**Kick-off: six-axis desktop robot arm**

School workshops, makerspaces and robotics clubs want a real six-axis arm for teaching kinematics and programming. Industrial arms are too heavy and too closed for them; hobby arms are too weak. We plan 20 a year.

What it must do:
- Carry 0.5 kg, with the load's centre up to 60 mm in front of the tool face, anywhere in its reach.
- Reach at least 750 mm from the shoulder axis to the tool face.
- Turn at the base through at least 270°.
- Joint speeds from base to tool: 60, 40, 60, 90, 90 and 180°/s.
- Take tools with the ISO 9409-1-25-4-M4 hole pattern. Supply it with a removable pointer that shows the tool's three directions.
- Find its own zero after switching on.

Where it lives:
- On an ordinary workbench, held by clamps or bolts. Its foot, with everything that stands out of it except leads, fits in 550 × 300 mm.
- One person carries it to the cupboard: 14 kg at most.
- Dry indoor rooms with some workshop dust, 230 V mains, no more than 350 W. A host computer commands it by USB.

Pupils stand beside it:
- No cable may hang outside the arm.
- It needs a latching stop on the machine and another at the operator's place.
- The arm must not fall when the stop is pressed or the mains fails.
- The technician has hex keys, a drill press and a small lathe. Any motor must be replaceable with hand tools.

We are a small machine builder with CNC milling and turning, a press shop, welding, printing and an assembly room. Regular suppliers do castings, mouldings, extrusions, gears, sheet work, springs, plating, painting and circuit boards.

The designer's answer:

**What the load asks of each joint**

The worst pose is the whole arm stretched level. For sizing I take 4.8 kg of links and drives beyond the shoulder, an estimate on the heavy side.

- J2, shoulder: 4.8 kg × 9.81 × 0.42 m + 0.5 kg × 9.81 × 0.90 m = 24 N m.
- J3, elbow: 2.6 × 9.81 × 0.18 + 0.5 × 9.81 × 0.51 = 7 N m.
- J5, wrist pitch: 0.6 × 9.81 × 0.08 + 0.5 × 9.81 × 0.18 = 1.4 N m. J4, forearm roll, sees the same when the wrist is bent sideways.
- J1, base, lifts nothing. It accelerates about 1.5 kg m².

**Reach, and a base that would tip**

1. *Link lengths.* The upper arm is 388 mm and the forearm 325 mm from elbow axis to wrist centre, set 72 mm above the elbow. The tool face is 121 mm further. Reach is 388 + √(325² + 72²) + 121 = 842 mm. The last three axes meet in one point, which keeps the inverse kinematics simple enough to teach.

2. *Electronics in the base.* A separate control box would need a 40-core lead across the bench. A long sheet base holds supply, drivers and board behind the arm instead.

3. *The base must be fastened.* With the arm out sideways, 24 N m tips it about the flange's edge, 130 mm from J1. About 12 kg × 9.81 × 0.13 m = 15 N m resists. So the side panels have 37.5 mm flanges for clamps, and six lugs take M6 bolts from under the bench.

**Torque without a gear shop**

4. *Geared steppers at J1 to J4.* One belt stage at J2 would need 24 / 1.26 = 19:1. With a 14-tooth pinion of 3 mm pitch, that is a wheel 255 mm across. Bought planetary gearboxes do it within a 57 mm square.

   | Joint | Motor and ratio | Needed | Rated |
   |---|---|---|---|
   | J1 | 0.55 N m, 50:1 | acceleration only | 12 N m |
   | J2 | 1.26 N m, 50:1 | 24 | 35 |
   | J3 | 0.45 N m, 50:1 | 7 | 12 |
   | J4 | 0.26 N m, 19:1 | 1.4 | 2.4 |
   | J5 | 0.59 N m, belt 4:1 | 1.4 | 1.7 |
   | J6 | 0.42 N m, direct | see below | 0.3 |

   J1 reaches 60°/s in about 0.13 s (12 / 1.5 = 8 rad/s²).

5. *J5 by belt.* Its motor can't drive the joint directly: 0.59 N m is less than 1.4. A 14:56 belt gives the ratio and puts the motor about 95 mm behind the wrist axis.

6. *J6 direct.* A load on the roll axis needs no holding torque. 0.3 N m lifts 0.5 kg up to 61 mm off the axis.

**Bearings that spare the gearboxes**

7. *J1* hangs under the deck in a turned bell. Its hub runs in two 6805 bearings 49 mm apart: 24 N m / 0.049 m = 490 N on each, and about 1,000 N at J2's 50 N m peak.

8. *J2 and J3* lie crosswise. An aluminium yoke carries the gearbox on one wall and a 6805 in the other, so the hub is held at both ends. Keys carry the torque. The hubs are 7075.

9. *J4* has its own bearing pair and an Oldham coupling that takes 0.2 mm of offset. The gearbox therefore carries none of the forearm's weight.

**Links: stiff, hollow and open for repair**

10. *Welded boxes of 1.5 mm 5052 sheet.* A printed link of PETG, at about 2 GPa against 70, would need walls some 35 times thicker for the same stiffness. In the boxed length of the 88 × 75 mm upper arm, 24 N m gives about 2 MPa, so strength doesn't set the gauge there; the ears, cut open by 66 mm mouths, and the welds are still to be worked out. Screwed covers on the inner side give access.

11. *Prints where little load passes, or where the shape is awkward.* Drive housings are PETG. The wrist block and far cheek are solid ASA, because the J6 motor heats them; a heat sink and vents help.

**Cables through turning joints**

12. A slip ring for 33 cores is needless when J1 turns only 300°. The cables lie in a U in a printed tray, roll as J1 turns, and rise through the hub's 19 mm bore. At J2 and J3 they curl round the hub's neck inside the hollow ear. At J4 and J5 they go through hollow shafts. Three looms meet at in-line connectors behind the covers.

**When the power goes**

13. Spring-applied brakes on the J2 and J3 motors hold 1 × 50 = 50 and 0.3 × 50 = 15 N m, twice the need. At J5 a brake like J3's would stand 30 mm out of the forearm, so there is none; the wrist swings down onto polyurethane buffers, with about 1.4 J when it falls from level and twice that from upright. J4 and J5 must have brakes too, J5's of 2 × 1.4 / 4 = 0.7 N m; their room, leads and weight are to be worked out, and with them the load on J2. J1 turns level and can't fall, so it needs none; how far it coasts after a stop is to be measured.

14. Two stop loops each drop one of two relays in series, and either closes the brakes. The machine's latching button is on the right side panel, 100 mm above the bench; on the rear panel it would be hard to reach. It sits 330 mm behind J1, where the J2 drive doesn't swing over the hand. The forearm still can: in J1's last 20° before +150° it reaches down to the button, so the controller must bar low poses there, which is to be tested. The operator's place has a second latching button, boxed, with a contact in each loop, on a 3 m lead that plugs into the rear panel. It comes with every arm, which doesn't start without it.

15. Every axis has a home switch. J1 to J4 have hard stops just past their ranges.

**Making twenty a year**

No mould or press tool is justified at this number.

- Sheet pieces: laser-cut and bent. The channels' second bend needs a gooseneck punch.
- Welded links: the J4 and J5 bores are finished after welding, because heat moves them.
- Hubs, shafts and bearing housings: turned, then milled or drilled.
- Yokes: sawn from bar and milled.
- Housings, caps, tray, pulley and wrist: printed; the pulley's bore is reamed.
- Lugs: sawn bar, tapped after welding.
- Bought: motors, gearboxes, brakes, bearings, coupling, belt, pinion, supply, drivers, fans, switches, connectors and fasteners.

**Assembly and repair order**

1. Weld, bore and coat the shell and links.
2. Screw the J1 carrier under the deck.
3. Build the shoulder with its loom and lower it in. Fit tray, dog, cap and J1 drive from below.
4. Screw in the floor plate with its electronics.
5. Build the upper arm with J3, then bolt it to J2.
6. Bolt on the rear forearm with J4. Slide in the front forearm with J5 and the third loom.
7. Fit wrist, tool flange and pointer.
8. Connect the looms, close the covers, home and calibrate.

For repair, the J2 drive comes out through the housing's open end; its clamp screw is reached through a hole in the housing, its end screw through the eye in the arm. The J1 drive comes out from below, once the floor plate is off. The J2 and J3 brakes leave with their drives, so a prop comes with every arm: 670 mm high, with a bench clamp at its foot and a strap at its head. It goes under the level forearm with the upper arm upright, where the J2 clamp screw meets its hole. Whether an arm with a dead J2 motor can be lifted there by hand, its brake opened from the host, is to be tested.

**Check against the brief**

- Payload 0.5 kg at 60 mm: the drives' rated torque is enough in motion; J5 has the least margin, 1.4 against 1.7 N m. But the J6 motor's own bearings carry the tool, and the load alone puts 0.5 × 9.81 × 0.082 m = 0.4 N m on them at the motor's face; this must be checked against the motor maker's limit. At rest the drivers halve J2's current, which alone would leave about 25 N m against 24, and one slip would drop the arm. So the J2 and J3 brakes each have their own switch on the board, and close before their joint's current is cut. J5's current is cut to 70%, which leaves about 1.5 against 1.4, so holding the arm stretched is to be tested; the brakes that J4 and J5 still need must close first too. The printed wrist and J5 pulley are to be tested under load, with the J5 and J6 motors hot.
- Reach 750 mm: met, 842 mm.
- Base turn 270°: met, 300°.
- Joint speeds: to be tested. J1 and J3 need 500 rpm at the motor, J2 333 rpm.
- Tool pattern: met for holes, pilot and pin. The flange is 36 mm across, not the standard's 31.5, so a tool that grips the outside won't fit. No wires reach the flange, so a powered gripper's lead would run outside.
- Pointer: met; one set screw frees it.
- Finding zero: to be tested. J2 and J3 must home first, because J1's switch answers at +150°, where a low forearm meets the stop button.
- Clamps or bolts: met, by the flanges and six M6 lugs.
- Foot 550 × 300 mm: met, 493 × 260 mm with badge frame and remote-stop plug.
- Mass 14 kg: the pieces add up to about 12 kg, which leaves 2 kg for the cables and the new brakes and encoders; to be weighed with them.
- 230 V and 350 W: met by calculation. About 10 A at 24 V is 240 W, some 280 W from the mains at 85% efficiency.
- USB: met.
- No cables outside the arm: met with the pointer fitted. Does the buyer want powered tools? They need a hollow J6 drive.
- Stops: met. The machine's own latches and is on a side panel, where the controller must keep the forearm off the hand; the operator's latches too, opens both loops and comes with every arm.
- Arm must not fall: partly missed. Shoulder and elbow hold, but the wrist drops onto its buffers, J4 can roll and J1 coasts.
- Motor replacement with hand tools: all are screwed in, but J6's glued heat sink must be prised off first; J3's gearbox screws lie behind its stop dog, so the hub must first be drawn out with the forearm. Access there and at J5 is to be tested.
- Dust: only the bearings are sealed, and the fans draw room air through two open 40 mm holes in the lid. These need filters and finger guards, which aren't in the model yet. To be tested with them.

No joint has an encoder yet. A stalled motor loses its position unnoticed until the next homing. At J2 to J5 a stall also drops the arm, so encoders there must close the brakes; their room and leads are to be worked out, as J1's cable tray and the upper arm's connector are full.

The model that follows lacks the encoders, the brakes for J4 and J5, and the fans' filters and finger guards. All must be settled before its release, and the buyer must have answered on powered tools. The prop and the operator's boxed button aren't drawn.

design.py (build123d, millimetres) builds the pieces and their assembly, and ends with product, the parts list, where each made piece names the folder of its shop programs. Its other words: bodies: what moves as one, the first standing still; joins: how the copies of a body hold; joints: a tree, each at 0 in the pose drawn; couples: gears, screws, belts and cables; cables: drawn only; order: each copy with the way it comes from, and how far; show: about six seconds of the product at work; stands: false if it is held, hung or bolted down; mounted: what a wall, door or bench holds; yearly: how many are made in a year; spec: the ratings, loads, sizes and flows of such a product; drives: what moves each axis; tools: tool points with their payload. Part 1 of 5:

FILE: design.py
"""Six-axis desktop robot arm: geared steppers, links of folded and welded sheet, and a sheet base that holds the electronics."""

import math
from collections import namedtuple
from functools import cache

from build123d import *


# ---------------------------------------------------------------- axes
J2_Z = 242  # bench to shoulder axis
UPPER_ARM = 388  # shoulder axis to elbow axis
ELBOW_OFFSET = 72  # elbow axis to forearm axis
FOREARM_X = 82  # forearm axis beside the base axis
FOREARM = 325  # elbow axis to wrist centre
J3_Z = J2_Z + UPPER_ARM
J4_Z = J3_Z + ELBOW_OFFSET
# Degrees about +z, +x, +x, -y, +x and -y
RANGES = {"J1": (-150, 150), "J2": (-45, 90), "J3": (-90, 60), "J4": (-150, 150), "J5": (-95, 95), "J6": (-180, 180)}
# Rated and peak N m at the joint, and degrees a second. J2 and J3 have brakes
RATINGS = {"J1": (12, 20, 60), "J2": (35, 50, 40), "J3": (12, 18, 60), "J4": (2.4, 4, 90), "J5": (1.7, 2.2, 90), "J6": (0.3, 0.42, 180)}
OVERRUN = 3  # degrees from the ends of the ranges of J2 to J4 to their hard stops

# ---------------------------------------------------------------- general
PLAY = 0.2  # a side, where a printed piece slides into another
SLIP = 0.04  # on the diameter, between turned pieces
PRESS = 0.02  # on the diameter: bearing seats N7, dowels in undersize reamed holes
CHAMFER = 0.5
EDGE_BREAK = 0.2  # brushed onto sheets that are too large to tumble
SHEET, BEND_R = 1.5, 1.5  # one gauge for base and links, and the inside of its bends
BEND_OUT = BEND_R + SHEET
BUTT = SHEET * math.sin(math.radians(45))  # a strip that meets a wall at 45 degrees ends this short of their corner
COVER_T, COVER_PLAY = 1, 0.4  # the lid and the forearm's flat covers; a side, where a coated cover lies between coated walls
THIN_WALL = 2  # printed housings and caps
PITCH = {3: 0.5, 4: 0.7, 5: 0.8, 6: 1}
CLEARANCE = {3: 3.4, 4: 4.5, 5: 5.5, 6: 6.6}
INSERT_L = 4  # M3
SUNK_HEAD = 2.24  # ISO 10642, times the thread
CLINCH_HOLE = {3: 4.2, 4: 5.4}  # for clinch nuts and standoffs
STUD_FLANGE_T = 1  # weld studs
TIE_HOLE = 3.4
LIMITER_D = 4.6  # brass sleeves for M3: a screw that carries torque through a print clamps metal to metal
VENT_SLOT, VENT_SLOT_PITCH = 3, 7  # in the prints, on the sides that face away

# ---------------------------------------------------------------- bought units
Motor = namedtuple("Motor", "side length torque amps grams socket")  # socket: its direction on the rear face, or None at the side
Gearbox = namedtuple("Gearbox", "d length ratio grams output")
Brake = namedtuple("Brake", "d length torque watts grams")
Output = namedtuple("Output", "pilot shaft length key key_length key_from key_in_shaft key_in_hub holes centre")
Bearing = namedtuple("Bearing", "name bore outside width inner_ring shoulder")
NEMA17, NEMA23 = 42.3, 57
NEMA17_SQUARE, NEMA23_SQUARE = 31, 47.14
NEMA17_PILOT, NEMA17_SHAFT, NEMA17_FLAT = 22, 5, 0.5
PILOT_H = 2
GEARBOX_FLANGE_T = 6
# DIN 6885 key; holes: their radius; centre: the thread of the shaft's DIN 332 centre hole
LARGE_OUTPUT = Output(38.1, 14, 30, 5, 25, 3.5, 3, 2.3, NEMA23_SQUARE / math.sqrt(2), 5)
SMALL_OUTPUT = Output(22, 10, 27, 3, 22, 3.5, 1.8, 1.4, 14, 4)
SHORT_OUTPUT = SMALL_OUTPUT._replace(length=19, key_length=8, key_from=10, centre=None)
MOTORS = {
    "J1": Motor(NEMA23, 41, 0.55, 2.8, 450, None),
    "J2": Motor(NEMA23, 56, 1.26, 2.8, 700, 90),
    "J3": Motor(NEMA17, 40, 0.45, 2, 280, 180),
    "J4": Motor(NEMA17, 34, 0.26, 1.2, 220, 180),
    "J5": Motor(NEMA17, 48, 0.59, 2, 370, None),
    "J6": Motor(NEMA17, 40, 0.42, 1.7, 280, 90),
}
GEARBOXES = {
    "J1": Gearbox(56, 58, 50, 720, LARGE_OUTPUT),
    "J2": Gearbox(56, 58, 50, 720, LARGE_OUTPUT),
    "J3": Gearbox(42, 44, 50, 330, SMALL_OUTPUT),
    "J4": Gearbox(36, 38, 19, 190, SHORT_OUTPUT),
}
BRAKES = {"J2": Brake(56, 29, 1, 9, 330), "J3": Brake(46, 25, 0.3, 5, 190)}  # spring-applied, on the motor's rear: twice what the loaded arm asks
PLAIN_SHAFT = {"J5": 14, "J6": 15}  # from the motor's face; ordered at these lengths, so that J6's leaves the tool's pilot free
B6805 = Bearing("6805", 25, 37, 7, 28.8, 34)
B6802 = Bearing("6802", 15, 24, 5, 17.9, 21.5)
CIRCLIP_GROOVE, CIRCLIP_SLOT, CIRCLIP_T = 23.9, 1.3, 1.2  # DIN 471 25 x 1.2
SWITCH = (12, 6, 3)  # potted Hall switch, for J4 to J6; it reads the field that crosses its flat faces
MAGNET_D, MAGNET_T = 3, 1.5
BARREL_D, BARREL_PITCH, BARREL_L, BARREL_NUT, BARREL_GAP = 5, 0.5, 30, (7, 2.5), 0.8  # threaded inductive switch, for J1 to J3
OLDHAM_D, OLDHAM_HUB_L, OLDHAM_DISC_T, OLDHAM_TONGUE = 25, 10, 8, (6, 3)
CONNECTOR_POLES, CONNECTOR_PITCH, CONNECTOR_T, CONNECTOR_L = {"Arm": 24, "Forearm": 14}, 3, 10, (17, 25)  # two rows; the socket alone, and plugged
HEAT_SINK = (30, 30, 10)
PLUG = (13, 4, 9)
SOCKET_DEPTH = 5

# ---------------------------------------------------------------- base: its origin is on the bench, on the J1 axis
BASE_W = 185
FRONT_Y, SEAM_Y, REAR_Y = -79, -35, 379
TOWER_R = 22
DECK_Z, DECK_T, DECK_REAR_Y, DECK_HOLE = 172, 4, 62, 40
FLANGE_W, FLANGE_R = 260, 12
LID_Z, LID_FRONT_Y, LID_CHAMFER = 142, 64, 24
TONGUE_W, TONGUE_Y, TONGUE_RELIEF = 40, 52, 9  # hooks under the deck
LIP_W, LIP_Z = 100, 100
FAN_YS, FAN_HOLE = (214, 292), 40
FAN_SIDE, FAN_T, FAN_SQUARE = 40, 10, 32
VENTS, VENT_PITCH, VENT_W = 10, 10.4, 2.4
VENT_FOOT, VENT_LEAN, VENT_H = (188.5, 57), 24, 33
LONG_VENT_Y, LONG_VENT_Z, LONG_VENT_R = (109, 288), (41, 50), 3
BADGE, BADGE_WINDOW, BADGE_T, BADGE_Z, BADGE_SCREW_X = (125, 106), (100, 89), 3, 92, 56.5
REAR_PANEL_H = 115
FLOOR_Z, FLOOR_T, FLOOR_GAP = 3, 1.2, 0.5  # screw heads lie under it
LUG, BENCH_LUG_H, LUG_YS, LUG_PITCH = 12, 16, (-25, 70, 340), 20
INLET_AT, REMOTE_AT, USB_AT, EARTH_AT = (-55, 62), (55, 74), (55, 40), (-22, 24)  # x and z on the rear panel
STOP_AT = (330, 100)  # y and z on the right panel, behind the sweep of the J2 drive
LID_EARTH_AT = (40, 340)
INLET_CUT, INLET_SCREWS, STOP_HOLE, REMOTE_HOLE, USB_CUT, USB_SCREWS = (27.5, 47.5), 40, 16.2, 12.2, (13, 12), 29
SUPPLY, SUPPLY_AT, SUPPLY_SCREWS = (30, 215, 115), (-71, 207.5), 150  # stands on its side, on two of its side holes
LARGE_DRIVER, SMALL_DRIVER, DRIVER_FOOT = (118, 34, 70), (92, 21, 52), 3
DRIVER_X, DRIVER_YS = 25, (150, 194, 232, 262, 292, 318)  # at least 22 clear of the supply's fan
DRIVER_TERMINALS = {"motor": -26, "power": -8, "signal": 24}  # along a driver's top
TERMINAL_H = 9
BOARD, BOARD_R, BOARD_T, BOARD_AT, BOARD_HOLES, STANDOFF_L = (130, 80), 3, 1.6, (12, 84), (120, 70), 10
BOARD_POWER = [(x, y) for y in (22, 33) for x in (24, 36, 48)]  # the sockets on the board
BOARD_SIGNAL = [(-8 + 11.5 * k, -33) for k in range(6)]
BOARD_FANS = [(59, 20), (59, 10)]
BOARD_HOMES = {"J1": (-59, -24.5), "J2": (-46.5, -33)}
BOARD_SUPPLY, BOARD_STOP, BOARD_BRAKE, BOARD_ARM, BOARD_USB = (-47, 33), (-59, -2), (-59, -14), (-27.5, -33), (44, -8)
HALF_W = BASE_W / 2
WALL_TOP = DECK_Z - DECK_T
FLOOR_TOP = FLOOR_Z + FLOOR_T
PANEL_Y = REAR_Y - COVER_T  # the rear panel's outside

# ---------------------------------------------------------------- J1: heights above the bench
J1_FACE_Z = 105  # the gearbox's face
CARRIER_D, CARRIER_TOP_T, CHAMBER_D, WAIST_D, WAIST = 76, 9, 58, 66, (31, 48)  # a bell under the deck; the waist from the gearbox's face
CAP_H, CAP_SEAT, CAP_SPIGOT = 14, 7, 2  # the cap closes the bell from below
CAP_SCREW_R, CAP_SCREW_ANGLES, KEY_HOLE_D = 33.5, (77, 180, 283), 6
CARRIER_MOUTH_X = 14  # beyond it the bell's wall is cut away for the cables' loop
J1_NECK_D, J1_FLANGE_D, J1_FLANGE_Z, J1_SPIGOT_D, J1_SPIGOT_H = 30, 60, 194, 24, 4
J1_CLAMP_Z, J1_BORE_Z, J1_WINDOW_Z, J1_SWITCH_ANGLE = 127, 137, 147, 250
TRAY_Z, TRAY_WALL, TRAY_R, TRAY_GUIDE_R, TRAY_GUIDE_X = 132.5, 2, 51, 20.5, 4  # carries the cables above the stop dog
TRAY_POST_D, TRAY_POST_R, TRAY_POST_ANGLES, TRAY_TIE_X, TIED_W = 7.6, 24.8, (80, 180, 280), 6, 3.6
CARRIER_H = WALL_TOP - J1_FACE_Z
CHAMBER_TOP = WALL_TOP - CARRIER_TOP_T

# ---------------------------------------------------------------- hubs and yokes: from the yoke's bearing face
HUB_BORE, HUB_NECK_D, HUB_NOSE_D, HUB_END, HUB_NOSE_END = 19, 28.5, 20, 3, 12  # the last two from the gearbox's face
HUB_FLANGE_D, HUB_FLANGE_T, HUB_REACH, HUB_SPIGOT_D, HUB_SPIGOT_H = 58, 7, 26.5, 30, 2.5
WINDOW, WINDOW_BUSH_L, CLAMP_L = (18, 12), 5, 16
END_WASHERS, END_FLOAT = {"J2": (18, 2), "J3": (15, 1.2)}, 0.3  # screwed to the gearbox's shaft, they keep the hub on it
FLAG_R, FLAG_ANGLE, FLAG_HEAD, FLAG_LEAD = 24.5, {"J2": 60, "J3": 70}, (7, 2.8), 3  # a screw's head behind the flange; its switch stands this many degrees inside the range
YOKE_L, YOKE_W, YOKE_WALL, YOKE_BELOW, YOKE_ABOVE = 86, 69, 8, 35, 29
YOKE_CLAMP_X, YOKE_FLOOR_HOLE_X = {"J2": -72.5, "J3": -69}, -50
YOKE_CABLE_D, YOKE_CABLE_AT = 12, (19, -19)
Dowel = namedtuple("Dowel", "d length radius")  # radius: from the joint's axis
STOPS = {"J1": Dowel(6, 16, 24.5), "J2": Dowel(10, 14, 27.5), "J3": Dowel(6, 16, 24.5)}
STOP_DEPTH = 8
DOG_D, DOG_BORE, DOG_T, DOG_W, DOG_R = 37, 25.4, 10, 14, 27
DOG_SLOT_W, DOG_SLOT_R, DOG_PLAY = 6, 9, 0.3  # the slot in the hub for the dog's tab, and the radius of its floor
ELBOW_CABLE_D, ELBOW_CABLE_AT = 8, (-27, -8)
BUSH_WALL, BUSH_RIM, SLEEVE_L = 0.8, 1, 53
EAR_CIRCLE, EAR_MOUTH_D, EAR_PAD_H, EAR_PAD_CHAMFER = 48, 66, 60, 10

# ---------------------------------------------------------------- shoulder and upper arm: x from the J1 axis, z from J2
HOUSING, HOUSING_WALL, HOUSING_R = 76, 3, 2.5
SHOULDER_X, SHOULDER_CAP_T, END_WALL = (-182, 52), 9, 2
SHOULDER_SCREWS = ((-14, 24), (-74, 29))  # x from the bearing face, and y: a pair at each end of the yoke's floor carries the housing
CAP_LIP, CAP_LIP_T, CAP_BOSS_L, CAP_SCREW_Y = 5, 1.6, 10, 20
ARM_X, ARM_W, ARM_TAIL, ARM_CHAMFER = (-4, 84), 75, 52, 8
ARM_EAR_X, ARM_FOOT, GUSSET, ARM_EYE = 53, 55, (31, 40), 14
ARM_HEAD, HOOD_GAP = 17, 0.4  # the channel's flanges end this far over J3, and the forearm swings over them
ARM_WINDOW, ARM_WINDOW_R = ((-27, 27), (-27, 22)), 6  # y and z from J3: it passes the bearing, the cables and the home switch
SHELF_T, SHELF_HOLE = 3, 28
HATCH, HATCH_Z, HATCH_COVER_W, HATCH_LIP, HATCH_SCREWS = (48, 200), 195, 68, 9, (58, 88)  # in the arm's inner side
ARM_CONNECTOR_AT = (22, 189)  # x and z, on the rear wall behind the cover
SHOULDER_VENTS, ELBOW_VENTS, HOUSING_VENTS = (-165, -105), (-98, -52), 7  # from and to, beside the motor
ELBOW_X, ELBOW_CAP_T, ELBOW_TOP, ELBOW_CHAMFER = -113, 10, 57, 18.5
ELBOW_LOW_CHAMFER, ELBOW_END_WALL = 10, 3
J2_YOKE_X = SHOULDER_X[1] - END_WALL
J3_YOKE_X = ARM_X[1] - END_WALL
HOOD_TOP, SHELF_TOP = YOKE_ABOVE + SHEET, UPPER_ARM - YOKE_BELOW

# ---------------------------------------------------------------- forearm: x and z from its axis, y from J3
FORE = 62
FORE_REAR, FORE_CHAMFER, SEAM = 38.5, 23, (-167, -169)
EAR_X, EAR_TAIL, EAR_CHAMFER, EAR_EYE = 3, 38, 9.5, 6
REAR_TIE_HOLES, FRONT_TIE_HOLES = [(-16, 0), (-16, -151)], [(-16, -186), (-16, -271), (15, -271)]
LINK_LUG, LINK_LUG_H, REAR_LUG_Z, FRONT_LUG_Y, FLOOR_LAP_Y = 10, 8, -3, -273, -66
J4_FACE_Y, J4_BULKHEAD, J4_SEAT_T, J4_SEAT_D, J4_PLATE_T = -72, 4, 12, 43, 6  # the plates that are welded across the forearm
J4_HOUSING_D, J4_HOUSING_L, J4_HOUSING_FROM, J4_HOUSING_STEP, J4_HOUSING_WAIST = 46, 32, 62, 21, 30  # along J4 from the gearbox's face
J4_FLANGE_D, J4_FLANGE_T, J4_CIRCLE, J4_SPIGOT_D = 58, 4, 42, 26
J4_STUB_L, J4_BORE_FROM, J4_WINDOW_AT = 10.5, 40, 49.5
J4_STOP_R, J4_SWITCH_R, J4_SWITCH_ANGLE = 25.5, 28, 135  # the switch lies between the ends of the stop's groove
J4_MAGNET_R, J4_SWITCH_PROUD = 26, 1  # the switch stands on end just outside the magnet's path, where the field runs outward
J4_CABLE_WAY, FOREARM_CONNECTOR_AT = 8, (-16.5, -37)  # the notch's height; x and y, on the floor behind the cover
WRIST_PIN, WRIST_PIN_GRIP, WRIST_PIN_PLAY = (4, 10), 4, 0.5  # the stop pin of J4 runs in an arc
BODY_FRONT_Y, NOSE_PLATE_Y = -291, -281
NOSE_W, NOSE_L, NOSE_CHAMFER = 54, 31, 16
NOSE_HOLE = (-296, 25)
BELT_PITCH, BELT_W, BELT_TEETH, PULLEY_TEETH, PINION_TEETH = 3, 9, 100, 56, 14  # HTD 3M
BELT_LAND, BELT_BACK, BELT_X = 0.38, 0.8, 19.3
PULLEY_X, PULLEY_HUB_X, PULLEY_HUB_D, PULLEY_RECESS = (14.2, 24), 4, 26, (19.5, 34)
J5_BUSH_D, J5_BUSH_SPIGOT_D, J5_BUSH_L, J5_PIN, J5_PIN_X = 31, 28, 6.5, (5, 24), 9
J5_SWITCH_R, LEAD_WAY = 17, (3, 10)  # in the nose's far wall
J5_FLANGE_D, J5_FLANGE_T, J5_BORE, J5_WINDOW, J5_WINDOW_W, J5_END = 31, 4.5, 9, (-18, -1), 7, -30
PLATE, PLATE_T, PLATE_X, PLATE_PITCH, PLATE_TRAVEL = (74, 57), 2, 11.5, 57, (-4.5, 1.5)  # slid forward, it lets the belt over the pinion's flange
J5_VENT, J5_VENT_YS, J5_MOTOR_WINDOW, BELT_WINDOW, BELT_WINDOW_X = (36, 4), (31, 39), (47, 44), (36, 8), 18.5
ROOM = FORE / 2 - SHEET  # half the inside of the forearm

# ---------------------------------------------------------------- wrist and pointer: from the wrist centre
BLOCK_W, BLOCK_H, BLOCK_Y, BLOCK_FRONT, BLOCK_EAVE = 52, 50, (-103, -44), 4, 1.5
CHEEK_X, CHEEK_REAR, CHEEK_CHAMFER, CHEEK_R, CHEEK_CIRCLE = (28, 36), 26, 11, 2.5, 25
FLARE, THROAT, FAR_CHEEK_Y = 7, (18, -35), -47
BAY, LEG_Y, LEG_GROOVE, CABLE_GROOVE = 43, -58.5, 18, 6
BUFFER, BUFFER_ARM, BUFFER_OVERRUN = (6, 9, 8), 22, 1  # J5's stops land on the nose this far behind the axis, and this many degrees past the range
J5_MAGNET_R, J6_MAGNET_R = 18.5, 15
J6_VENT_L, J6_VENTS = 26, 4
TOOL_FLANGE_D, TOOL_FLANGE = 36, (5, 22)  # along J6 from the motor's face
TOOL_CIRCLE, TOOL_PILOT, TOOL_PILOT_DEPTH, TOOL_PIN = 25, 16, 7, 4  # holes, pilot and pin as ISO 9409-1-25-4-M4
TOOL_PIN_HOLE, TOOL_PIN_DEPTH = 4.01, 5  # H7; the tool brings the pin
TOOL_SET_SCREW_Z, COUPLING_SCREW_Z, NOTCH = 9, 17.5, (4, 2, 2.5)
COUPLING_D, COUPLING_L, NECK_D, TENON_D = 31, 13, 17, 10
CUBE, CUBE_AT, POINTER_SOCKET = 23, 32, 5  # its middle, from the tool face
BAR, TIP, TIP_FROM, TIP_L, TIP_POINT = 10, 15, 66.5, 9, 7
J6_FACE_Y = BLOCK_Y[0] + BLOCK_FRONT

X, Y, Z = Vector(1, 0, 0), Vector(0, 1, 0), Vector(0, 0, 1)
CUT = Mode.SUBTRACT
HANGING = (Align.CENTER, Align.CENTER, Align.MAX)
STANDING = (Align.CENTER, Align.CENTER, Align.MIN)


# ================================================================ places
def at(x, y, z, out=Z, across=None):
    """A place whose z points out of the work: the way a screw's head faces."""
    return Location(Plane((x, y, z), x_dir=across or (Y if abs(out.X) > 0.9 else X), z_dir=out))


def polar(radius, degrees):
    return radius * math.cos(math.radians(degrees)), radius * math.sin(math.radians(degrees))


def ring(radius, count, start=45):
    return [polar(radius, start + 360 * k / count) for k in range(count)]


def corners(width, height):
    return [(u * width / 2, v * height / 2) for u in (-1, 1) for v in (-1, 1)]


def moved(frame, places):
    return [frame * place for place in places]


def moved_by(places, distance):
    """The same places, each shifted along its own z."""
    return [place * Pos(0, 0, distance) for place in places]


def stop_pins(joint):
    """The dowels that a hub's stop dog meets just past each end of the range."""
    dowel, (low, high) = STOPS[joint], RANGES[joint]
    halves = math.degrees(math.asin((DOG_W + dowel.d) / 2 / dowel.radius))  # what half the lug and half a dowel take up
    return [at(-YOKE_L, *polar(dowel.radius, 90 + angle), X) for angle in (low - OVERRUN - halves, high + OVERRUN + halves)]


def buffer_faces(x):
    """What meets the nose's top and its underside, just past the ends of J5's range."""
    return [Rot(-end - way * BUFFER_OVERRUN, 0, 0) * at(x, BUFFER_ARM, -way * FORE / 2, Z * way) for way, end in zip((-1, 1), RANGES["J5"])]


def pitch_radius(teeth):
    return teeth * BELT_PITCH / (2 * math.pi)


def belt_centres():
    """The distance between the pulleys at which the belt is taut."""
    large, small = pitch_radius(PULLEY_TEETH), pitch_radius(PINION_TEETH)
    distance = BELT_TEETH * BELT_PITCH / 3
    for _ in range(8):
        lean = math.asin((large - small) / distance)
        distance = (BELT_TEETH * BELT_PITCH - math.pi * (large + small) - 2 * lean * (large - small)) / (2 * math.cos(lean))
    return distance


BELT_CENTRES = belt_centres()
BELT_LEAN = math.asin((pitch_radius(PULLEY_TEETH) - pitch_radius(PINION_TEETH)) / BELT_CENTRES)
BELT_RUN = BELT_CENTRES * math.cos(BELT_LEAN)
J5_MOTOR_Y = BELT_CENTRES - FOREARM

# The links' frames
SHOULDER, ELBOW = Location((0, 0, J2_Z)), Location((0, 0, J3_Z))
FORE_AXIS, WRIST = Location((FOREARM_X, 0, J4_Z)), Location((FOREARM_X, -FOREARM, J4_Z))
J2_YOKE, J3_YOKE = SHOULDER * Pos(J2_YOKE_X, 0, 0), ELBOW * Pos(J3_YOKE_X, 0, 0)
ALONG_X = at(0, 0, 0, X)
# The faces that the drives are bolted to
DRIVE = {
    "J1": at(0, 0, J1_FACE_Z),
    "J2": J2_YOKE * at(-YOKE_L, 0, 0, X),
    "J3": J3_YOKE * at(-YOKE_L, 0, 0, X),
    "J4": FORE_AXIS * at(0, J4_FACE_Y, 0, -Y, Z),
    "J5": FORE_AXIS * at(PLATE_X, J5_MOTOR_Y, 0, X),
    "J6": WRIST * at(0, J6_FACE_Y, 0, -Y, Z),
}
TOOL_FACE = DRIVE["J6"] * Pos(0, 0, TOOL_FLANGE[1])
POINTER = TOOL_FACE * Pos(0, 0, CUBE_AT)
POINTER_WAYS = [at(0, 0, 0, X), at(0, 0, 0, -Y), at(0, 0, 0, Z)]  # up, sideways, forward

# In the base
LUGS = [Location((side * (HALF_W - SHEET - LUG / 2), y, FLOOR_TOP)) for side in (-1, 1) for y in LUG_YS]
FLOOR_SCREWS = [lug * at(0, 0, -FLOOR_T, -Z) for lug in LUGS]
BENCH_LUGS = [lug * Pos(0, LUG_PITCH, -FLOOR_TOP) for lug in LUGS]
SUPPLY_PLACE = Location((*SUPPLY_AT, FLOOR_TOP))
SUPPLY_HOLES = [at(0, side * SUPPLY_SCREWS / 2, 0, -Z) for side in (-1, 1)]
SUPPLY_FIXINGS = moved(SUPPLY_PLACE * Pos(0, 0, -FLOOR_T), SUPPLY_HOLES)
DRIVERS = [(Location((DRIVER_X, y, FLOOR_TOP)), LARGE_DRIVER if k < 2 else SMALL_DRIVER) for k, y in enumerate(DRIVER_YS)]
DRIVER_STUDS = [place * Pos(side * (size[0] / 2 - 3.5), 0, -FLOOR_T) for place, size in DRIVERS for side in (-1, 1)]
BOARD_PLACE = Location((*BOARD_AT, FLOOR_Z + STANDOFF_L))
STANDOFFS = [BOARD_PLACE * Pos(x, y, -STANDOFF_L) for x, y in corners(*BOARD_HOLES)]
INLET, REMOTE, USB, EARTH = (at(x, PANEL_Y, z, Y, -X) for x, z in (INLET_AT, REMOTE_AT, USB_AT, EARTH_AT))
STOP_BUTTON = at(HALF_W, *STOP_AT, X)
INLET_HOLES = [INLET * Pos(side * INLET_SCREWS / 2, 0, 0) for side in (-1, 1)]
USB_HOLES = [USB * Pos(side * USB_SCREWS / 2, 0, 0) for side in (-1, 1)]
LID_HOLES = [at(side * 0.35 * LIP_W, PANEL_Y, LIP_Z + 6, Y) for side in (-1, 1)]
INWARD = at(0, 0, -SHEET, -Z)  # from a sheet's outside to its inside
FAN_STUDS = [at(x, y + fan, LID_Z - COVER_T, -Z) for fan in FAN_YS for x, y in corners(FAN_SQUARE, FAN_SQUARE)]
EARTH_STUDS = [EARTH * INWARD, at(*LID_EARTH_AT, LID_Z - COVER_T, -Z, -X)]
EARTH_SEAT, LID_SEAT = moved_by(EARTH_STUDS, STUD_FLANGE_T)
# The incoming earth has its own nut; over it lie the leads to the supply and to the lid. The last is on the lid
EARTH_TERMINALS = [EARTH_SEAT * Pos(0, 0, 0.5), EARTH_SEAT * Location((0, 0, 4.5), 25), EARTH_SEAT * Location((0, 0, 5.3), -90), LID_SEAT * Pos(0, 0, 0.5)]
FANS = [Location((0, y, LID_Z - COVER_T - STUD_FLANGE_T - FAN_T)) for y in FAN_YS]
BADGE_SCREWS = [at(side * BADGE_SCREW_X, FRONT_Y + SHEET, BADGE_Z, Y) for side in (-1, 1)]
DECK_SCREWS = [at(x, y, DECK_Z) for x, y in corners(NEMA23_SQUARE, NEMA23_SQUARE)]
J1_BEARINGS = [Location((0, 0, J1_FACE_Z + CAP_SEAT)), Location((0, 0, WALL_TOP - B6805.width))]
CAP_SCREWS = [at(*polar(CAP_SCREW_R, angle), 0, -Z) for angle in CAP_SCREW_ANGLES]
TRAY_SCREWS = [at(*polar(TRAY_POST_R, angle), TRAY_Z, -Z) for angle in TRAY_POST_ANGLES]
TRAY_EXIT_Y = math.sqrt((TRAY_R - TRAY_WALL) ** 2 - CARRIER_MOUTH_X ** 2)  # the inside of the wall where the cables leave
J1_WINDOW = at(-B6805.bore / 2, 0, J1_WINDOW_Z, -X, Z)
J1_FLANGE_SCREWS = [at(x, y, J1_FLANGE_Z, -Z) for x, y in ring(EAR_CIRCLE / 2, 6, 30)]

# On a gearbox's face
LARGE_HOLES, SMALL_HOLES = ([at(x, y, 0) for x, y in ring(output.holes, 4)] for output in (LARGE_OUTPUT, SMALL_OUTPUT))
LARGE_SCREWS = [hole * at(0, 0, -GEARBOX_FLANGE_T, -Z) for hole in LARGE_HOLES]
NEMA17_HOLES = [at(x, y, 0) for x, y in corners(NEMA17_SQUARE, NEMA17_SQUARE)]

# On the yokes and their hubs
HUB_HOLES = [at(x, y, HUB_REACH) for x, y in ring(EAR_CIRCLE / 2, 6, 30)]
EAR_PAD_T = {"J2": ARM_X[1] - SHEET - J2_YOKE_X - HUB_REACH, "J3": FOREARM_X + ROOM - J3_YOKE_X - HUB_REACH}
EAR_SCREWS = {joint: moved(frame * ALONG_X, moved_by(HUB_HOLES, EAR_PAD_T[joint] + SHEET)) for joint, frame in (("J2", J2_YOKE), ("J3", J3_YOKE))}
HUB_FLAGS = {joint: at(*polar(FLAG_R, angle), HUB_REACH - HUB_FLANGE_T, -Z) for joint, angle in FLAG_ANGLE.items()}
YOKE_SWITCH_HOLES = {joint: at(-YOKE_WALL, *polar(FLAG_R, angle + RANGES[joint][0] + FLAG_LEAD), -X) for joint, angle in FLAG_ANGLE.items()}
SHOULDER_YOKE_HOLES = [at(x, side * y, -YOKE_BELOW, -Z) for x, y in SHOULDER_SCREWS for side in (-1, 1)]
ELBOW_YOKE_HOLES = [at(x, side * 24, YOKE_WALL - YOKE_BELOW) for x in (-56, -20) for side in (-1, 1)]
ELBOW_HOUSING_HOLES = [at(-YOKE_L, side * y, z, -X) for y, z in ((24, -18), (14, 23.5)) for side in (-1, 1)]
HOOD_HOLES = [at(x, 0, YOKE_ABOVE) for x in (-YOKE_L + YOKE_WALL / 2, -YOKE_WALL / 2)]
CAP_HOLES = [at(CAP_BOSS_L / 2, side * CAP_SCREW_Y, -HOUSING / 2, -Z) for side in (-1, 1)]  # from a housing's open end

# On the links
HATCH_HOLES = [at(ARM_X[0], side * HATCH_SCREWS[0] / 2, HATCH_Z + k * HATCH_SCREWS[1], -X) for k in (-1, 0, 1) for side in (-1, 1)]
SHELF_HOLES = moved(Pos(J3_YOKE_X, 0, UPPER_ARM - YOKE_WALL), ELBOW_YOKE_HOLES)
LUG_Z = ROOM - LINK_LUG / 2  # of a lug that lies on a flange
J4_SEAT_Y = J4_FACE_Y - J4_HOUSING_FROM - J4_HOUSING_STEP  # its front, which the bearing housing's shoulder stops on
J4_HOUSING_Y, J4_PLATE_Y = J4_SEAT_Y + J4_SEAT_T / 2, SEAM[1] - J4_FLANGE_T
J4_HOUSING_SCREWS = [at(0, J4_HOUSING_Y, -ROOM, -Z), at(-ROOM, J4_HOUSING_Y, 0, -X)]
J4_RING_SCREWS = [at(LUG_Z - 1, SEAM[0], side * (LUG_Z - 1), -Y) for side in (-1, 1)]
SEAT_COVER_HOLES = [at(-ROOM, J4_HOUSING_Y, side * LUG_Z, -X) for side in (-1, 1)]
PLATE_COVER_HOLES = [at(-ROOM, J4_PLATE_Y - J4_PLATE_T / 2, side * LUG_Z, -X) for side in (-1, 1)]
REAR_LUGS = [at(-ROOM, FORE_REAR - SHEET - LINK_LUG / 2, z, -X) for z in (SHEET - LUG_Z, REAR_LUG_Z)]
FRONT_LUGS = [at(-ROOM, FRONT_LUG_Y, side * LUG_Z, -X) for side in (-1, 1)]
REAR_COVER_HOLES, FRONT_COVER_HOLES = SEAT_COVER_HOLES + REAR_LUGS, PLATE_COVER_HOLES + FRONT_LUGS
J4_FLANGE_FROM = J4_FACE_Y - SEAM[1]
J4_FLANGE_SCREWS = [at(x, y, J4_FLANGE_FROM, -Z) for x, y in ring(J4_CIRCLE / 2, 4, 0)]
J4_BEARINGS = [Pos(0, 0, J4_HOUSING_FROM), Pos(0, 0, J4_HOUSING_FROM + J4_HOUSING_L - B6805.width)]
J4_MAGNET = at(*polar(J4_MAGNET_R, J4_SWITCH_ANGLE - RANGES["J4"][0]), J4_FLANGE_FROM, -Z)
J4_STOP = at(*polar(J4_STOP_R, J4_SWITCH_ANGLE + 180), J4_FLANGE_FROM, -Z)
J4_WINDOW = at(-B6805.bore / 2, 0, J4_WINDOW_AT, -X, Z)
J4_STUB_FROM = SHORT_OUTPUT.length + OLDHAM_DISC_T
OLDHAM_HUBS = [at(0, 0, SHORT_OUTPUT.length - OLDHAM_HUB_L), at(0, 0, J4_STUB_FROM + OLDHAM_HUB_L, -Z, -X)]
OLDHAM_SCREW = at(0, OLDHAM_D / 2, OLDHAM_HUB_L / 2, Y)
J4_STUB_KEY = at(SHORT_OUTPUT.key_in_shaft - SHORT_OUTPUT.shaft / 2, 0, J4_STUB_FROM + OLDHAM_HUB_L / 2, -X, Z)
CONNECTORS = {
    "Arm": SHOULDER * at(ARM_CONNECTOR_AT[0], ARM_W / 2 - SHEET - CONNECTOR_T / 2, ARM_CONNECTOR_AT[1]),
    "Forearm": FORE_AXIS * at(*FOREARM_CONNECTOR_AT, CONNECTOR_T / 2 + SHEET - ROOM, -Y),
}
PLATE_LUGS = [at(PLATE_X + PLATE_T, J5_MOTOR_Y + sum(PLATE_TRAVEL) / 2 + y, z, -X) for y, z in corners(PLATE_PITCH, 2 * LUG_Z)]
LINK_LUGS = moved_by(REAR_LUGS + FRONT_LUGS + PLATE_LUGS, -LINK_LUG_H)
J5_BUSHES = [at(side * (NOSE_W / 2 - J5_BUSH_L), 0, 0, X * side) for side in (-1, 1)]
J5_BEARINGS = [at(-NOSE_W / 2, 0, 0, X), at(NOSE_W / 2 - B6802.width, 0, 0, X)]
CHEEK_SCREWS = [at(CHEEK_X[1], y, z, X) for y, z in ring(CHEEK_CIRCLE / 2, 4, 0)]
PULLEY_PIN = at(0, -PULLEY_HUB_D / 2, J5_PIN_X, -Y)
LEG_SCREWS = [at(x, (LEG_Y + BLOCK_Y[1]) / 2, -BLOCK_H / 2, -Z) for x in (-14, 12)]
J5_MAGNET = at(-CHEEK_X[0], *polar(J5_MAGNET_R, -RANGES["J5"][0]), X)
J5_BUFFERS = [face for side in (1, -1) for face in buffer_faces(side * (CHEEK_X[0] - BUFFER[0] / 2))]
J6_MOTOR_Y = J6_FACE_Y + MOTORS["J6"].length / 2
J6_HEAT_SINK = at(-NEMA17 / 2, J6_MOTOR_Y, 0, -X, Z)
J6_MAGNET = at(0, J6_MAGNET_R, TOOL_FLANGE[0], -Z)
TOOL_SET_HOLES = [at(TOOL_FLANGE_D / 2, 0, TOOL_SET_SCREW_Z, X), at(0, -TOOL_FLANGE_D / 2, TOOL_SET_SCREW_Z, -Y)]
COUPLING_SET_HOLE = at(-TOOL_FLANGE_D / 2, 0, COUPLING_SCREW_Z, -X)
TOOL_HOLES = [at(x, y, TOOL_FLANGE[1]) for x, y in ring(TOOL_CIRCLE / 2, 4)]
TOOL_DOWEL = at(TOOL_CIRCLE / 2, 0, 0, -Z)
J1_SWITCH_HOLE = Rot(0, 0, J1_SWITCH_ANGLE) * at(CARRIER_D / 2, 0, J1_CLAMP_Z - J1_FACE_Z, X)
YOKE_SWITCH_REACH = YOKE_WALL + HUB_REACH - HUB_FLANGE_T - FLAG_HEAD[1] - BARREL_GAP
BARREL_NUTS = {"J1": DRIVE["J1"] * J1_SWITCH_HOLE, "J2": J2_YOKE * YOKE_SWITCH_HOLES["J2"], "J3": J3_YOKE * YOKE_SWITCH_HOLES["J3"]}
# Each home switch lies with its sensing end at its origin. Those of J1 to J5 answer at one end of the range, and on to the hard stop:
# J1's at +150 degrees, the others at the low end. J6 has no stop, and finds its switch either way round
SWITCHES = {
    "J1": BARREL_NUTS["J1"] * Pos(0, 0, DOG_R + BARREL_GAP - CARRIER_D / 2),
    "J2": BARREL_NUTS["J2"] * Pos(0, 0, -YOKE_SWITCH_REACH),
    "J3": BARREL_NUTS["J3"] * Pos(0, 0, -YOKE_SWITCH_REACH),
    "J4": DRIVE["J4"] * Rot(0, 0, J4_SWITCH_ANGLE) * at(J4_SWITCH_R - SWITCH[2] / 2, 0, J4_FACE_Y - SEAM[0] + J4_SWITCH_PROUD, X, -Z),
    "J5": WRIST * at(-NOSE_W / 2, J5_SWITCH_R, 0, X, Y),
    "J6": DRIVE["J6"] * at(-SWITCH[0] / 2, J6_MAGNET_R, SWITCH[2], -Z, X),
}


# ================================================================ features that many pieces share
def block(xs, ys, zs, mode=Mode.ADD):
    """A box between two values on each axis."""
    with Locations((sum(xs) / 2, sum(ys) / 2, sum(zs) / 2)):
        Box(*(abs(b - a) for a, b in (xs, ys, zs)), mode=mode)


def both(half):
    return -half, half


def holes(places, d, depth):
    with Locations(*places):
        Cylinder(d / 2, depth, align=HANGING, mode=CUT)


def bosses(places, d, depth):
    with Locations(*places):
        Cylinder(d / 2, depth, align=HANGING)


def sunk_holes(places, thread, depth):
    """For ISO 10642 heads, flush."""
    holes(places, CLEARANCE[thread], depth)
    head = SUNK_HEAD * thread / 2
    with Locations(*places):
        Cone(1, head, head - 1, align=HANGING, mode=CUT)


def tapped_holes(places, thread, depth, blind=False):
    """A blind hole is drilled three pitches deeper than its thread."""
    holes(places, thread, depth)
    if blind:
        holes(places, thread - PITCH[thread], depth + 3 * PITCH[thread])


def insert_holes(places, thread):
    holes(places, thread + 1, INSERT_L + 1.5)


def lead_in(place, d):
    """Breaks the mouth of a bore."""
    with Locations(place):
        Cone(d / 2 - CHAMFER, d / 2 + CHAMFER, 2 * CHAMFER, align=HANGING, mode=CUT)


def vents(place, length, count, depth):
    """A row of slots along the place's x."""
    with BuildSketch(place, mode=Mode.PRIVATE) as row:
        with GridLocations(0, VENT_SLOT_PITCH, 1, count):
            SlotOverall(length, VENT_SLOT)
    extrude(row.sketch, -depth, mode=CUT)


def stop_groove(place, joint, radius, middle, depth):
    """The arc that a stop pin runs in; the pin meets its ends just past the range."""
    d, (low, high) = WRIST_PIN[0] + 2 * WRIST_PIN_PLAY, RANGES[joint]
    reach = OVERRUN - math.degrees(WRIST_PIN_PLAY / radius)
    with BuildSketch(place, mode=Mode.PRIVATE) as groove:
        SlotArc(Edge.make_circle(radius, start_angle=middle + low - reach, end_angle=middle + high + reach), d)
    extrude(groove.sketch, depth, both=True, mode=CUT)


def octagon(us, vs, low, high):
    """A rectangle whose two low and two high corners are cut at 45 degrees."""
    (u0, u1), (v0, v1) = us, vs
    points = [(u0 + low, v0), (u1 - low, v0), (u1, v0 + low), (u1, v1 - high), (u1 - high, v1), (u0 + high, v1), (u0, v1 - high), (u0, v0 + low)]
    return list(dict.fromkeys(points))


def stepped(steps, bore=False):
    """Radius and z of each corner of a turned outline; steps are (diameter, from, to), and their exposed corners are chamfered."""
    way, points = -1 if bore else 1, []
    for k, (d, start, end) in enumerate(steps):
        for z, inward, neighbour in ((start, 1, k - 1), (end, -1, k + 1)):
            size = CHAMFER
            if 0 <= neighbour < len(steps):
                proud = way * (d - steps[neighbour][0]) / 2
                size = 0 if bore and d < HUB_BORE else proud if proud < 2 * CHAMFER else CHAMFER  # the inner end of a reamed bore stays sharp
            points += [(d / 2 - way * size, z), (d / 2, z + inward * size)][::inward] if size > 0 else [(d / 2, z)]
    return list(dict.fromkeys((round(r, 3), round(z, 3)) for r, z in points))


def turned_section(outside, bore=None):
    """Half the section of a turned piece, to be revolved about z."""
    inside = stepped(bore, True) if bore else [(0, outside[0][1]), (0, outside[-1][2])]
    with BuildSketch(Plane.XZ) as section:
        Polygon(*stepped(outside), *inside[::-1], align=None)
    return section.sketch


def sheet_section(plane, line, radius=BEND_R, thickness=SHEET):
    """The section of a bent sheet that lies to the right of the line through its corners."""
    line = [Vector(*point) for point in line]
    runs = [(b - a).normalized() for a, b in zip(line, line[1:])]
    rights = [run.cross(Z) for run in runs]
    mitres = [rights[0], *((a + b) / (1 + a.dot(b)) for a, b in zip(rights, rights[1:])), rights[-1]]
    other = [point + mitre * thickness for point, mitre in zip(line, mitres)]
    with BuildSketch(plane) as section:
        Polygon(*[(p.X, p.Y) for p in line + other[::-1]], align=None)
        for k, (a, b) in enumerate(zip(runs, runs[1:]), 1):
            inner, outer = (line[k], other[k]) if a.cross(b).Z > 0 else (other[k], line[k])
            fillet(section.vertices().sort_by_distance(inner)[0], radius)
            fillet(section.vertices().sort_by_distance(outer)[0], radius + thickness)
    return section.sketch


def fold(plane, line, span):
    """A bent sheet between two values on the axis that stands on the plane."""
    way = plane.z_dir.dot(X + Y + Z)
    extrude(sheet_section(plane.offset(way * span[0]), line), span[1] - span[0], dir=plane.z_dir * way)


def cut_edges(sheet, thickness=SHEET):
    """The edges between a sheet's two faces and its cuts."""
    across = lambda edge: edge.geom_type == GeomType.LINE and abs(edge.length - thickness) < 0.001
    return ShapeList(edge for face in sheet.faces() if any(map(across, face.edges())) for edge in face.edges() if not across(edge))


def shortened(line, length):
    """The same line with that much taken off both ends."""
    back = lambda end, corner: tuple(Vector(*end) + (Vector(*corner) - Vector(*end)).normalized() * length)[:2]
    return [back(*line[:2]), *line[1:-1], back(*line[:-3:-1])]


def inside_of(outline, x, play=0):
    """The room, in y and z, within a sheet that is folded along an outline."""
    with BuildSketch(Plane.YZ.offset(x)) as room:
        Polygon(*outline, align=None)
        offset(amount=-SHEET - play, kind=Kind.INTERSECTION)
        fillet([vertex for vertex in room.vertices() if any(math.dist(tuple(vertex)[:2], corner) < 1.2 * (SHEET + play) for corner in outline)], BEND_R)
    return room.sketch


# ================================================================ base: laser-cut 5052, welded into one shell
TOWER_LINE = [(HALF_W, SEAM_Y), (HALF_W, FRONT_Y), (-HALF_W, FRONT_Y), (-HALF_W, SEAM_Y)]
LID_LINE = [(LID_FRONT_Y, DECK_Z), (LID_FRONT_Y + DECK_Z - LID_Z, LID_Z), (REAR_Y - LID_CHAMFER, LID_Z), (REAR_Y, LID_Z - LID_CHAMFER), (REAR_Y, LIP_Z)]
TONGUE_LINE = [(TONGUE_Y, WALL_TOP), (LID_FRONT_Y + DECK_T, WALL_TOP), *LID_LINE[1:]]
MITRE = COVER_T * math.tan(math.radians(22.5))  # shift of a corner from one face to the other in a 45 degree bend
LIP_SETBACK = 2.5  # the lid's full width ends this far before the lip's corner


def make_tower_front():
    with BuildPart() as front:
        extrude(sheet_section(Plane.XY, TOWER_LINE, TOWER_R - SHEET), WALL_TOP)
        holes(BADGE_SCREWS, CLEARANCE[3], SHEET)
    return front.part


def deck_outline():
    with BuildSketch() as deck:
        with Locations((0, FRONT_Y)):
            Rectangle(BASE_W, DECK_REAR_Y - FRONT_Y, align=(Align.CENTER, Align.MIN))
        fillet(deck.vertices().group_by(Axis.Y)[0], TOWER_R)
        Circle(DECK_HOLE / 2, mode=CUT)
    return deck.sketch


def make_deck():
    with BuildPart() as deck:
        extrude(deck_outline(), DECK_T)
        sunk_holes(moved(Pos(0, 0, -WALL_TOP), DECK_SCREWS), 4, DECK_T)
    return deck.part


def side_wall():
    """The upright part of a side panel, in y and z; its top edge follows the deck and the lid."""
    under = LID_Z - COVER_T
    foot, crest = LID_LINE[1][0] - MITRE, LID_LINE[2][0] - MITRE
    with BuildSketch() as wall:
        Polygon((SEAM_Y, BEND_OUT), (REAR_Y, BEND_OUT), (REAR_Y, under - REAR_Y + crest), (crest, under), (foot, under), (foot - WALL_TOP + under, WALL_TOP), (SEAM_Y, WALL_TOP), align=None)
        fillet(wall.vertices().sort_by_distance((crest, under, 0))[0], 2 * BEND_R)
        with Locations(*[(VENT_FOOT[0] + VENT_LEAN / 2 + k * VENT_PITCH, VENT_FOOT[1] + VENT_H / 2) for k in range(VENTS)]):
            SlotOverall(math.hypot(VENT_LEAN, VENT_H), VENT_W, rotation=math.degrees(math.atan2(VENT_H, VENT_LEAN)), mode=CUT)
        with Locations((LONG_VENT_Y[0], LONG_VENT_Z[0])):
            RectangleRounded(LONG_VENT_Y[1] - LONG_VENT_Y[0], LONG_VENT_Z[1] - LONG_VENT_Z[0], LONG_VENT_R, align=Align.MIN, mode=CUT)
    return wall.sketch

def side_panel():
    with BuildPart() as panel:
        extrude(sheet_section(Plane.XZ.offset(-SEAM_Y), [(HALF_W, 2 * BEND_OUT), (HALF_W, SHEET), (FLANGE_W / 2, SHEET)]), REAR_Y - SEAM_Y, dir=Y)
        fillet(panel.edges().filter_by(Axis.Z).group_by(Axis.X)[-1], FLANGE_R)
        extrude(Plane.YZ.offset(HALF_W - SHEET) * side_wall(), SHEET, dir=X)
        chamfer(cut_edges(panel.part), EDGE_BREAK)
    return panel.part


def make_right_panel():
    with BuildPart() as panel:
        add(side_panel())
        holes([STOP_BUTTON], STOP_HOLE, SHEET)
    return panel.part


def make_left_panel():
    with BuildPart() as panel:
        add(mirror(side_panel(), Plane.YZ, mode=Mode.PRIVATE))
    return panel.part


def make_rear_panel():
    with BuildPart() as panel:
        block(both(HALF_W - SHEET), (PANEL_Y - SHEET, PANEL_Y), (0, REAR_PANEL_H))
        with BuildSketch(INLET):
            RectangleRounded(*INLET_CUT, 1)
        with BuildSketch(USB):
            RectangleRounded(*USB_CUT, 1)
        extrude(amount=-SHEET, mode=CUT)
        holes([REMOTE], REMOTE_HOLE, SHEET)
        holes(INLET_HOLES + LID_HOLES, CLINCH_HOLE[3], SHEET)
        holes(USB_HOLES, CLEARANCE[3], SHEET)
    return panel.part


def tapped_lug(height, thread, side=LUG):
    with BuildPart() as lug:
        Box(side, side, height, align=STANDING)
        tapped_holes([at(0, 0, height)], thread, height)
    return lug.part


def make_floor_lug():
    return tapped_lug(LUG, 4)


def make_bench_lug():
    return tapped_lug(BENCH_LUG_H, 6)  # stands on the bench and takes a bolt through it


def make_floor_plate():
    inset = SHEET + FLOOR_GAP
    with BuildPart() as floor:
        block(both(HALF_W - inset), (FRONT_Y + inset, PANEL_Y - inset), (FLOOR_Z, FLOOR_TOP))
        fillet(floor.edges().filter_by(Axis.Z).group_by(Axis.Y)[0], TOWER_R - inset)
        holes(FLOOR_SCREWS + SUPPLY_FIXINGS, CLEARANCE[4], FLOOR_T)
        with Locations(*BENCH_LUGS):
            Box(LUG + 4, LUG + 4, BENCH_LUG_H, align=STANDING, mode=CUT)
        holes(moved_by(DRIVER_STUDS, FLOOR_T), 3, FLOOR_T)
        holes(moved_by(STANDOFFS, FLOOR_T), CLINCH_HOLE[3], FLOOR_T)
    return floor.part


def make_lid():
    end = LIP_SETBACK / math.sqrt(2)
    relief = TONGUE_RELIEF / math.sqrt(2)
    back = (REAR_Y - end, LID_Z - LID_CHAMFER + end)
    with BuildPart() as lid:
        extrude(sheet_section(Plane.YZ, [*LID_LINE[:3], back], thickness=COVER_T), HALF_W, both=True)
        with Locations(Location((0, LID_FRONT_Y + relief, DECK_Z - relief), (-45, 0, 0))):  # frees the tongue
            Box(TONGUE_W + 2 * SHEET, 2 * TONGUE_RELIEF, 4 * SHEET, align=(Align.CENTER, Align.MAX, Align.CENTER), mode=CUT)
        extrude(sheet_section(Plane.YZ, TONGUE_LINE[:4], thickness=COVER_T), TONGUE_W / 2, both=True)
        extrude(sheet_section(Plane.YZ, LID_LINE[1:], thickness=COVER_T), LIP_W / 2, both=True)
        chamfer(cut_edges(lid.part, COVER_T), EDGE_BREAK)
        holes([at(0, y, LID_Z) for y in FAN_YS], FAN_HOLE, COVER_T)
        chamfer(lid.edges(Select.LAST).group_by(Axis.Z)[-1], EDGE_BREAK)
        holes(moved_by(LID_HOLES, COVER_T), CLEARANCE[3], COVER_T)
    return lid.part


def make_badge_frame():
    with BuildPart() as frame:
        with BuildSketch():
            Rectangle(*BADGE)
            Rectangle(*BADGE_WINDOW, mode=CUT)
        extrude(amount=BADGE_T)
        tapped_holes([at(side * BADGE_SCREW_X, 0, BADGE_T) for side in (-1, 1)], 3, BADGE_T)
    return frame.part


def make_control_board():
    with BuildPart() as board:
        with BuildSketch():
            RectangleRounded(*BOARD, BOARD_R)
            with GridLocations(*BOARD_HOLES, 2, 2):
                Circle(1.6, mode=CUT)
        extrude(amount=BOARD_T)
    return board.part


# ================================================================ turned pieces: (diameter, from, to) along their own z
SEAT, JOURNAL, WIDTH = B6805.outside - PRESS, B6805.bore, B6805.width
CARRIER_OUTSIDE = [(CARRIER_D, CAP_H, CARRIER_H)]
CARRIER_BORE = [(CHAMBER_D, CAP_H, CARRIER_H - CARRIER_TOP_T), (B6805.shoulder, CARRIER_H - CARRIER_TOP_T, CARRIER_H - WIDTH), (SEAT, CARRIER_H - WIDTH, CARRIER_H)]
CAP_OUTSIDE = [(CARRIER_D, 0, CAP_H), (CHAMBER_D - SLIP, CAP_H, CAP_H + CAP_SPIGOT)]
CAP_BORE = [(LARGE_OUTPUT.pilot + SLIP, 0, CAP_SEAT), (SEAT, CAP_SEAT, CAP_SEAT + WIDTH), (B6805.shoulder, CAP_SEAT + WIDTH, CAP_H + CAP_SPIGOT)]
J1_TOP = J2_Z - YOKE_BELOW
J1_HUB_OUTSIDE = [(JOURNAL, J1_FACE_Z + HUB_END, WALL_TOP), (HUB_NECK_D, WALL_TOP, WALL_TOP + 2), (J1_NECK_D, WALL_TOP + 2, J1_FLANGE_Z), (J1_FLANGE_D, J1_FLANGE_Z, J1_TOP), (J1_SPIGOT_D - SLIP, J1_TOP, J1_TOP + J1_SPIGOT_H)]
HUB_HEAD = [(HUB_NECK_D, 0, HUB_REACH - HUB_FLANGE_T), (HUB_FLANGE_D, HUB_REACH - HUB_FLANGE_T, HUB_REACH), (HUB_SPIGOT_D - PLAY, HUB_REACH, HUB_REACH + HUB_SPIGOT_H)]
J2_HUB_OUTSIDE = [(JOURNAL, HUB_END - YOKE_L, 0), *HUB_HEAD]
J3_HUB_OUTSIDE = [(HUB_NOSE_D, HUB_END - YOKE_L, HUB_NOSE_END - YOKE_L), (JOURNAL, HUB_NOSE_END - YOKE_L, 0), *HUB_HEAD]
J4_SHOULDER, SPINDLE_END = J4_HOUSING_FROM + J4_HOUSING_L, J4_FLANGE_FROM + J4_FLANGE_T + HUB_SPIGOT_H
SPINDLE_OUTSIDE = [
    (SHORT_OUTPUT.shaft - SLIP / 2, J4_STUB_FROM, J4_STUB_FROM + J4_STUB_L), (JOURNAL, J4_STUB_FROM + J4_STUB_L, J4_SHOULDER),
    (HUB_NECK_D, J4_SHOULDER, J4_FLANGE_FROM), (J4_FLANGE_D, J4_FLANGE_FROM, J4_FLANGE_FROM + J4_FLANGE_T), (J4_SPIGOT_D - PLAY, J4_FLANGE_FROM + J4_FLANGE_T, SPINDLE_END)]
SPINDLE_BORE_DEPTH = SPINDLE_END - J4_BORE_FROM
J4_HOUSING_OUTSIDE = [(J4_SEAT_D - SLIP, 0, J4_HOUSING_STEP), (J4_HOUSING_D, J4_HOUSING_STEP, J4_HOUSING_L)]
J4_HOUSING_BORE = [
    (SEAT, 0, WIDTH), (B6805.shoulder, WIDTH, WIDTH + 2), (J4_HOUSING_WAIST, WIDTH + 2, J4_HOUSING_L - WIDTH - 2),
    (B6805.shoulder, J4_HOUSING_L - WIDTH - 2, J4_HOUSING_L - WIDTH), (SEAT, J4_HOUSING_L - WIDTH, J4_HOUSING_L)]
J5_SEAT = B6802.outside + SLIP  # the bearing is bonded in it
J5_BUSH_OUTSIDE = [(J5_BUSH_D, 0, J5_BUSH_L - SHEET), (J5_BUSH_SPIGOT_D - PLAY, J5_BUSH_L - SHEET, J5_BUSH_L)]
J5_BUSH_BORE = [(B6802.shoulder, 0, J5_BUSH_L - B6802.width), (J5_SEAT, J5_BUSH_L - B6802.width, J5_BUSH_L)]
J5_SHAFT_OUTSIDE = [(B6802.bore, J5_END, NOSE_W / 2), (B6802.bore + 2.5, NOSE_W / 2, CHEEK_X[0]), (J5_FLANGE_D, CHEEK_X[0], CHEEK_X[0] + J5_FLANGE_T)]
TOOL_FLANGE_OUTSIDE = [(TOOL_FLANGE_D, *TOOL_FLANGE)]
TOOL_FLANGE_BORE = [(NEMA17_SHAFT, TOOL_FLANGE[0], TOOL_FLANGE[1] - TOOL_PILOT_DEPTH), (TOOL_PILOT, TOOL_FLANGE[1] - TOOL_PILOT_DEPTH, TOOL_FLANGE[1])]
NECK_END = CUBE_AT - CUBE / 2
COUPLING_OUTSIDE = [(TOOL_PILOT - SLIP, 0.5 - TOOL_PILOT_DEPTH, 0), (COUPLING_D, 0, COUPLING_L), (NECK_D, COUPLING_L, NECK_END), (TENON_D, NECK_END, NECK_END + POINTER_SOCKET - 0.5)]
# Holes of the carrier and its cap, from the gearbox's face
CARRIER_KEY_HOLE = at(0, CARRIER_D / 2, J1_CLAMP_Z - J1_FACE_Z, Y)
CARRIER_CAP_HOLES = moved(Pos(0, 0, CAP_H), CAP_SCREWS)
CARRIER_TRAY_HOLES = moved(Pos(0, 0, CARRIER_H - CARRIER_TOP_T - TRAY_Z), TRAY_SCREWS)
CARRIER_WALL, DECK_THREAD_DEPTH, CAP_THREAD_DEPTH = (CARRIER_D - CHAMBER_D) / 2, 11, 13
CAP_STOP = at(0, -STOPS["J1"].radius, CAP_H + CAP_SPIGOT)
J4_HOUSING_HOLES = moved(Pos(0, 0, J4_HOUSING_STEP - J4_SEAT_T / 2), [at(-J4_SEAT_D / 2, 0, 0, -X), at(0, J4_SEAT_D / 2, 0, Y)])


def keyed_bore(outside, output, step):
    """A hub's bore: reamed for the gearbox's shaft, and opened out from the step on."""
    return [(output.shaft, outside[0][1], step), (HUB_BORE, step, outside[-1][2])]


J1_HUB_BORE = keyed_bore(J1_HUB_OUTSIDE, LARGE_OUTPUT, J1_BORE_Z)
J2_HUB_BORE = keyed_bore(J2_HUB_OUTSIDE, LARGE_OUTPUT, LARGE_OUTPUT.length - END_FLOAT - YOKE_L)
J3_HUB_BORE = keyed_bore(J3_HUB_OUTSIDE, SMALL_OUTPUT, SMALL_OUTPUT.length - END_FLOAT - YOKE_L)


def clamp_hole(z):
    return at(0, JOURNAL / 2, z, Y)


def dog_slot(bore, clamp_z):
    """The middles of the slot's round ends: it is open at the hub's end."""
    return bore[0][1] - DOG_SLOT_W, clamp_z + DOG_T / 2
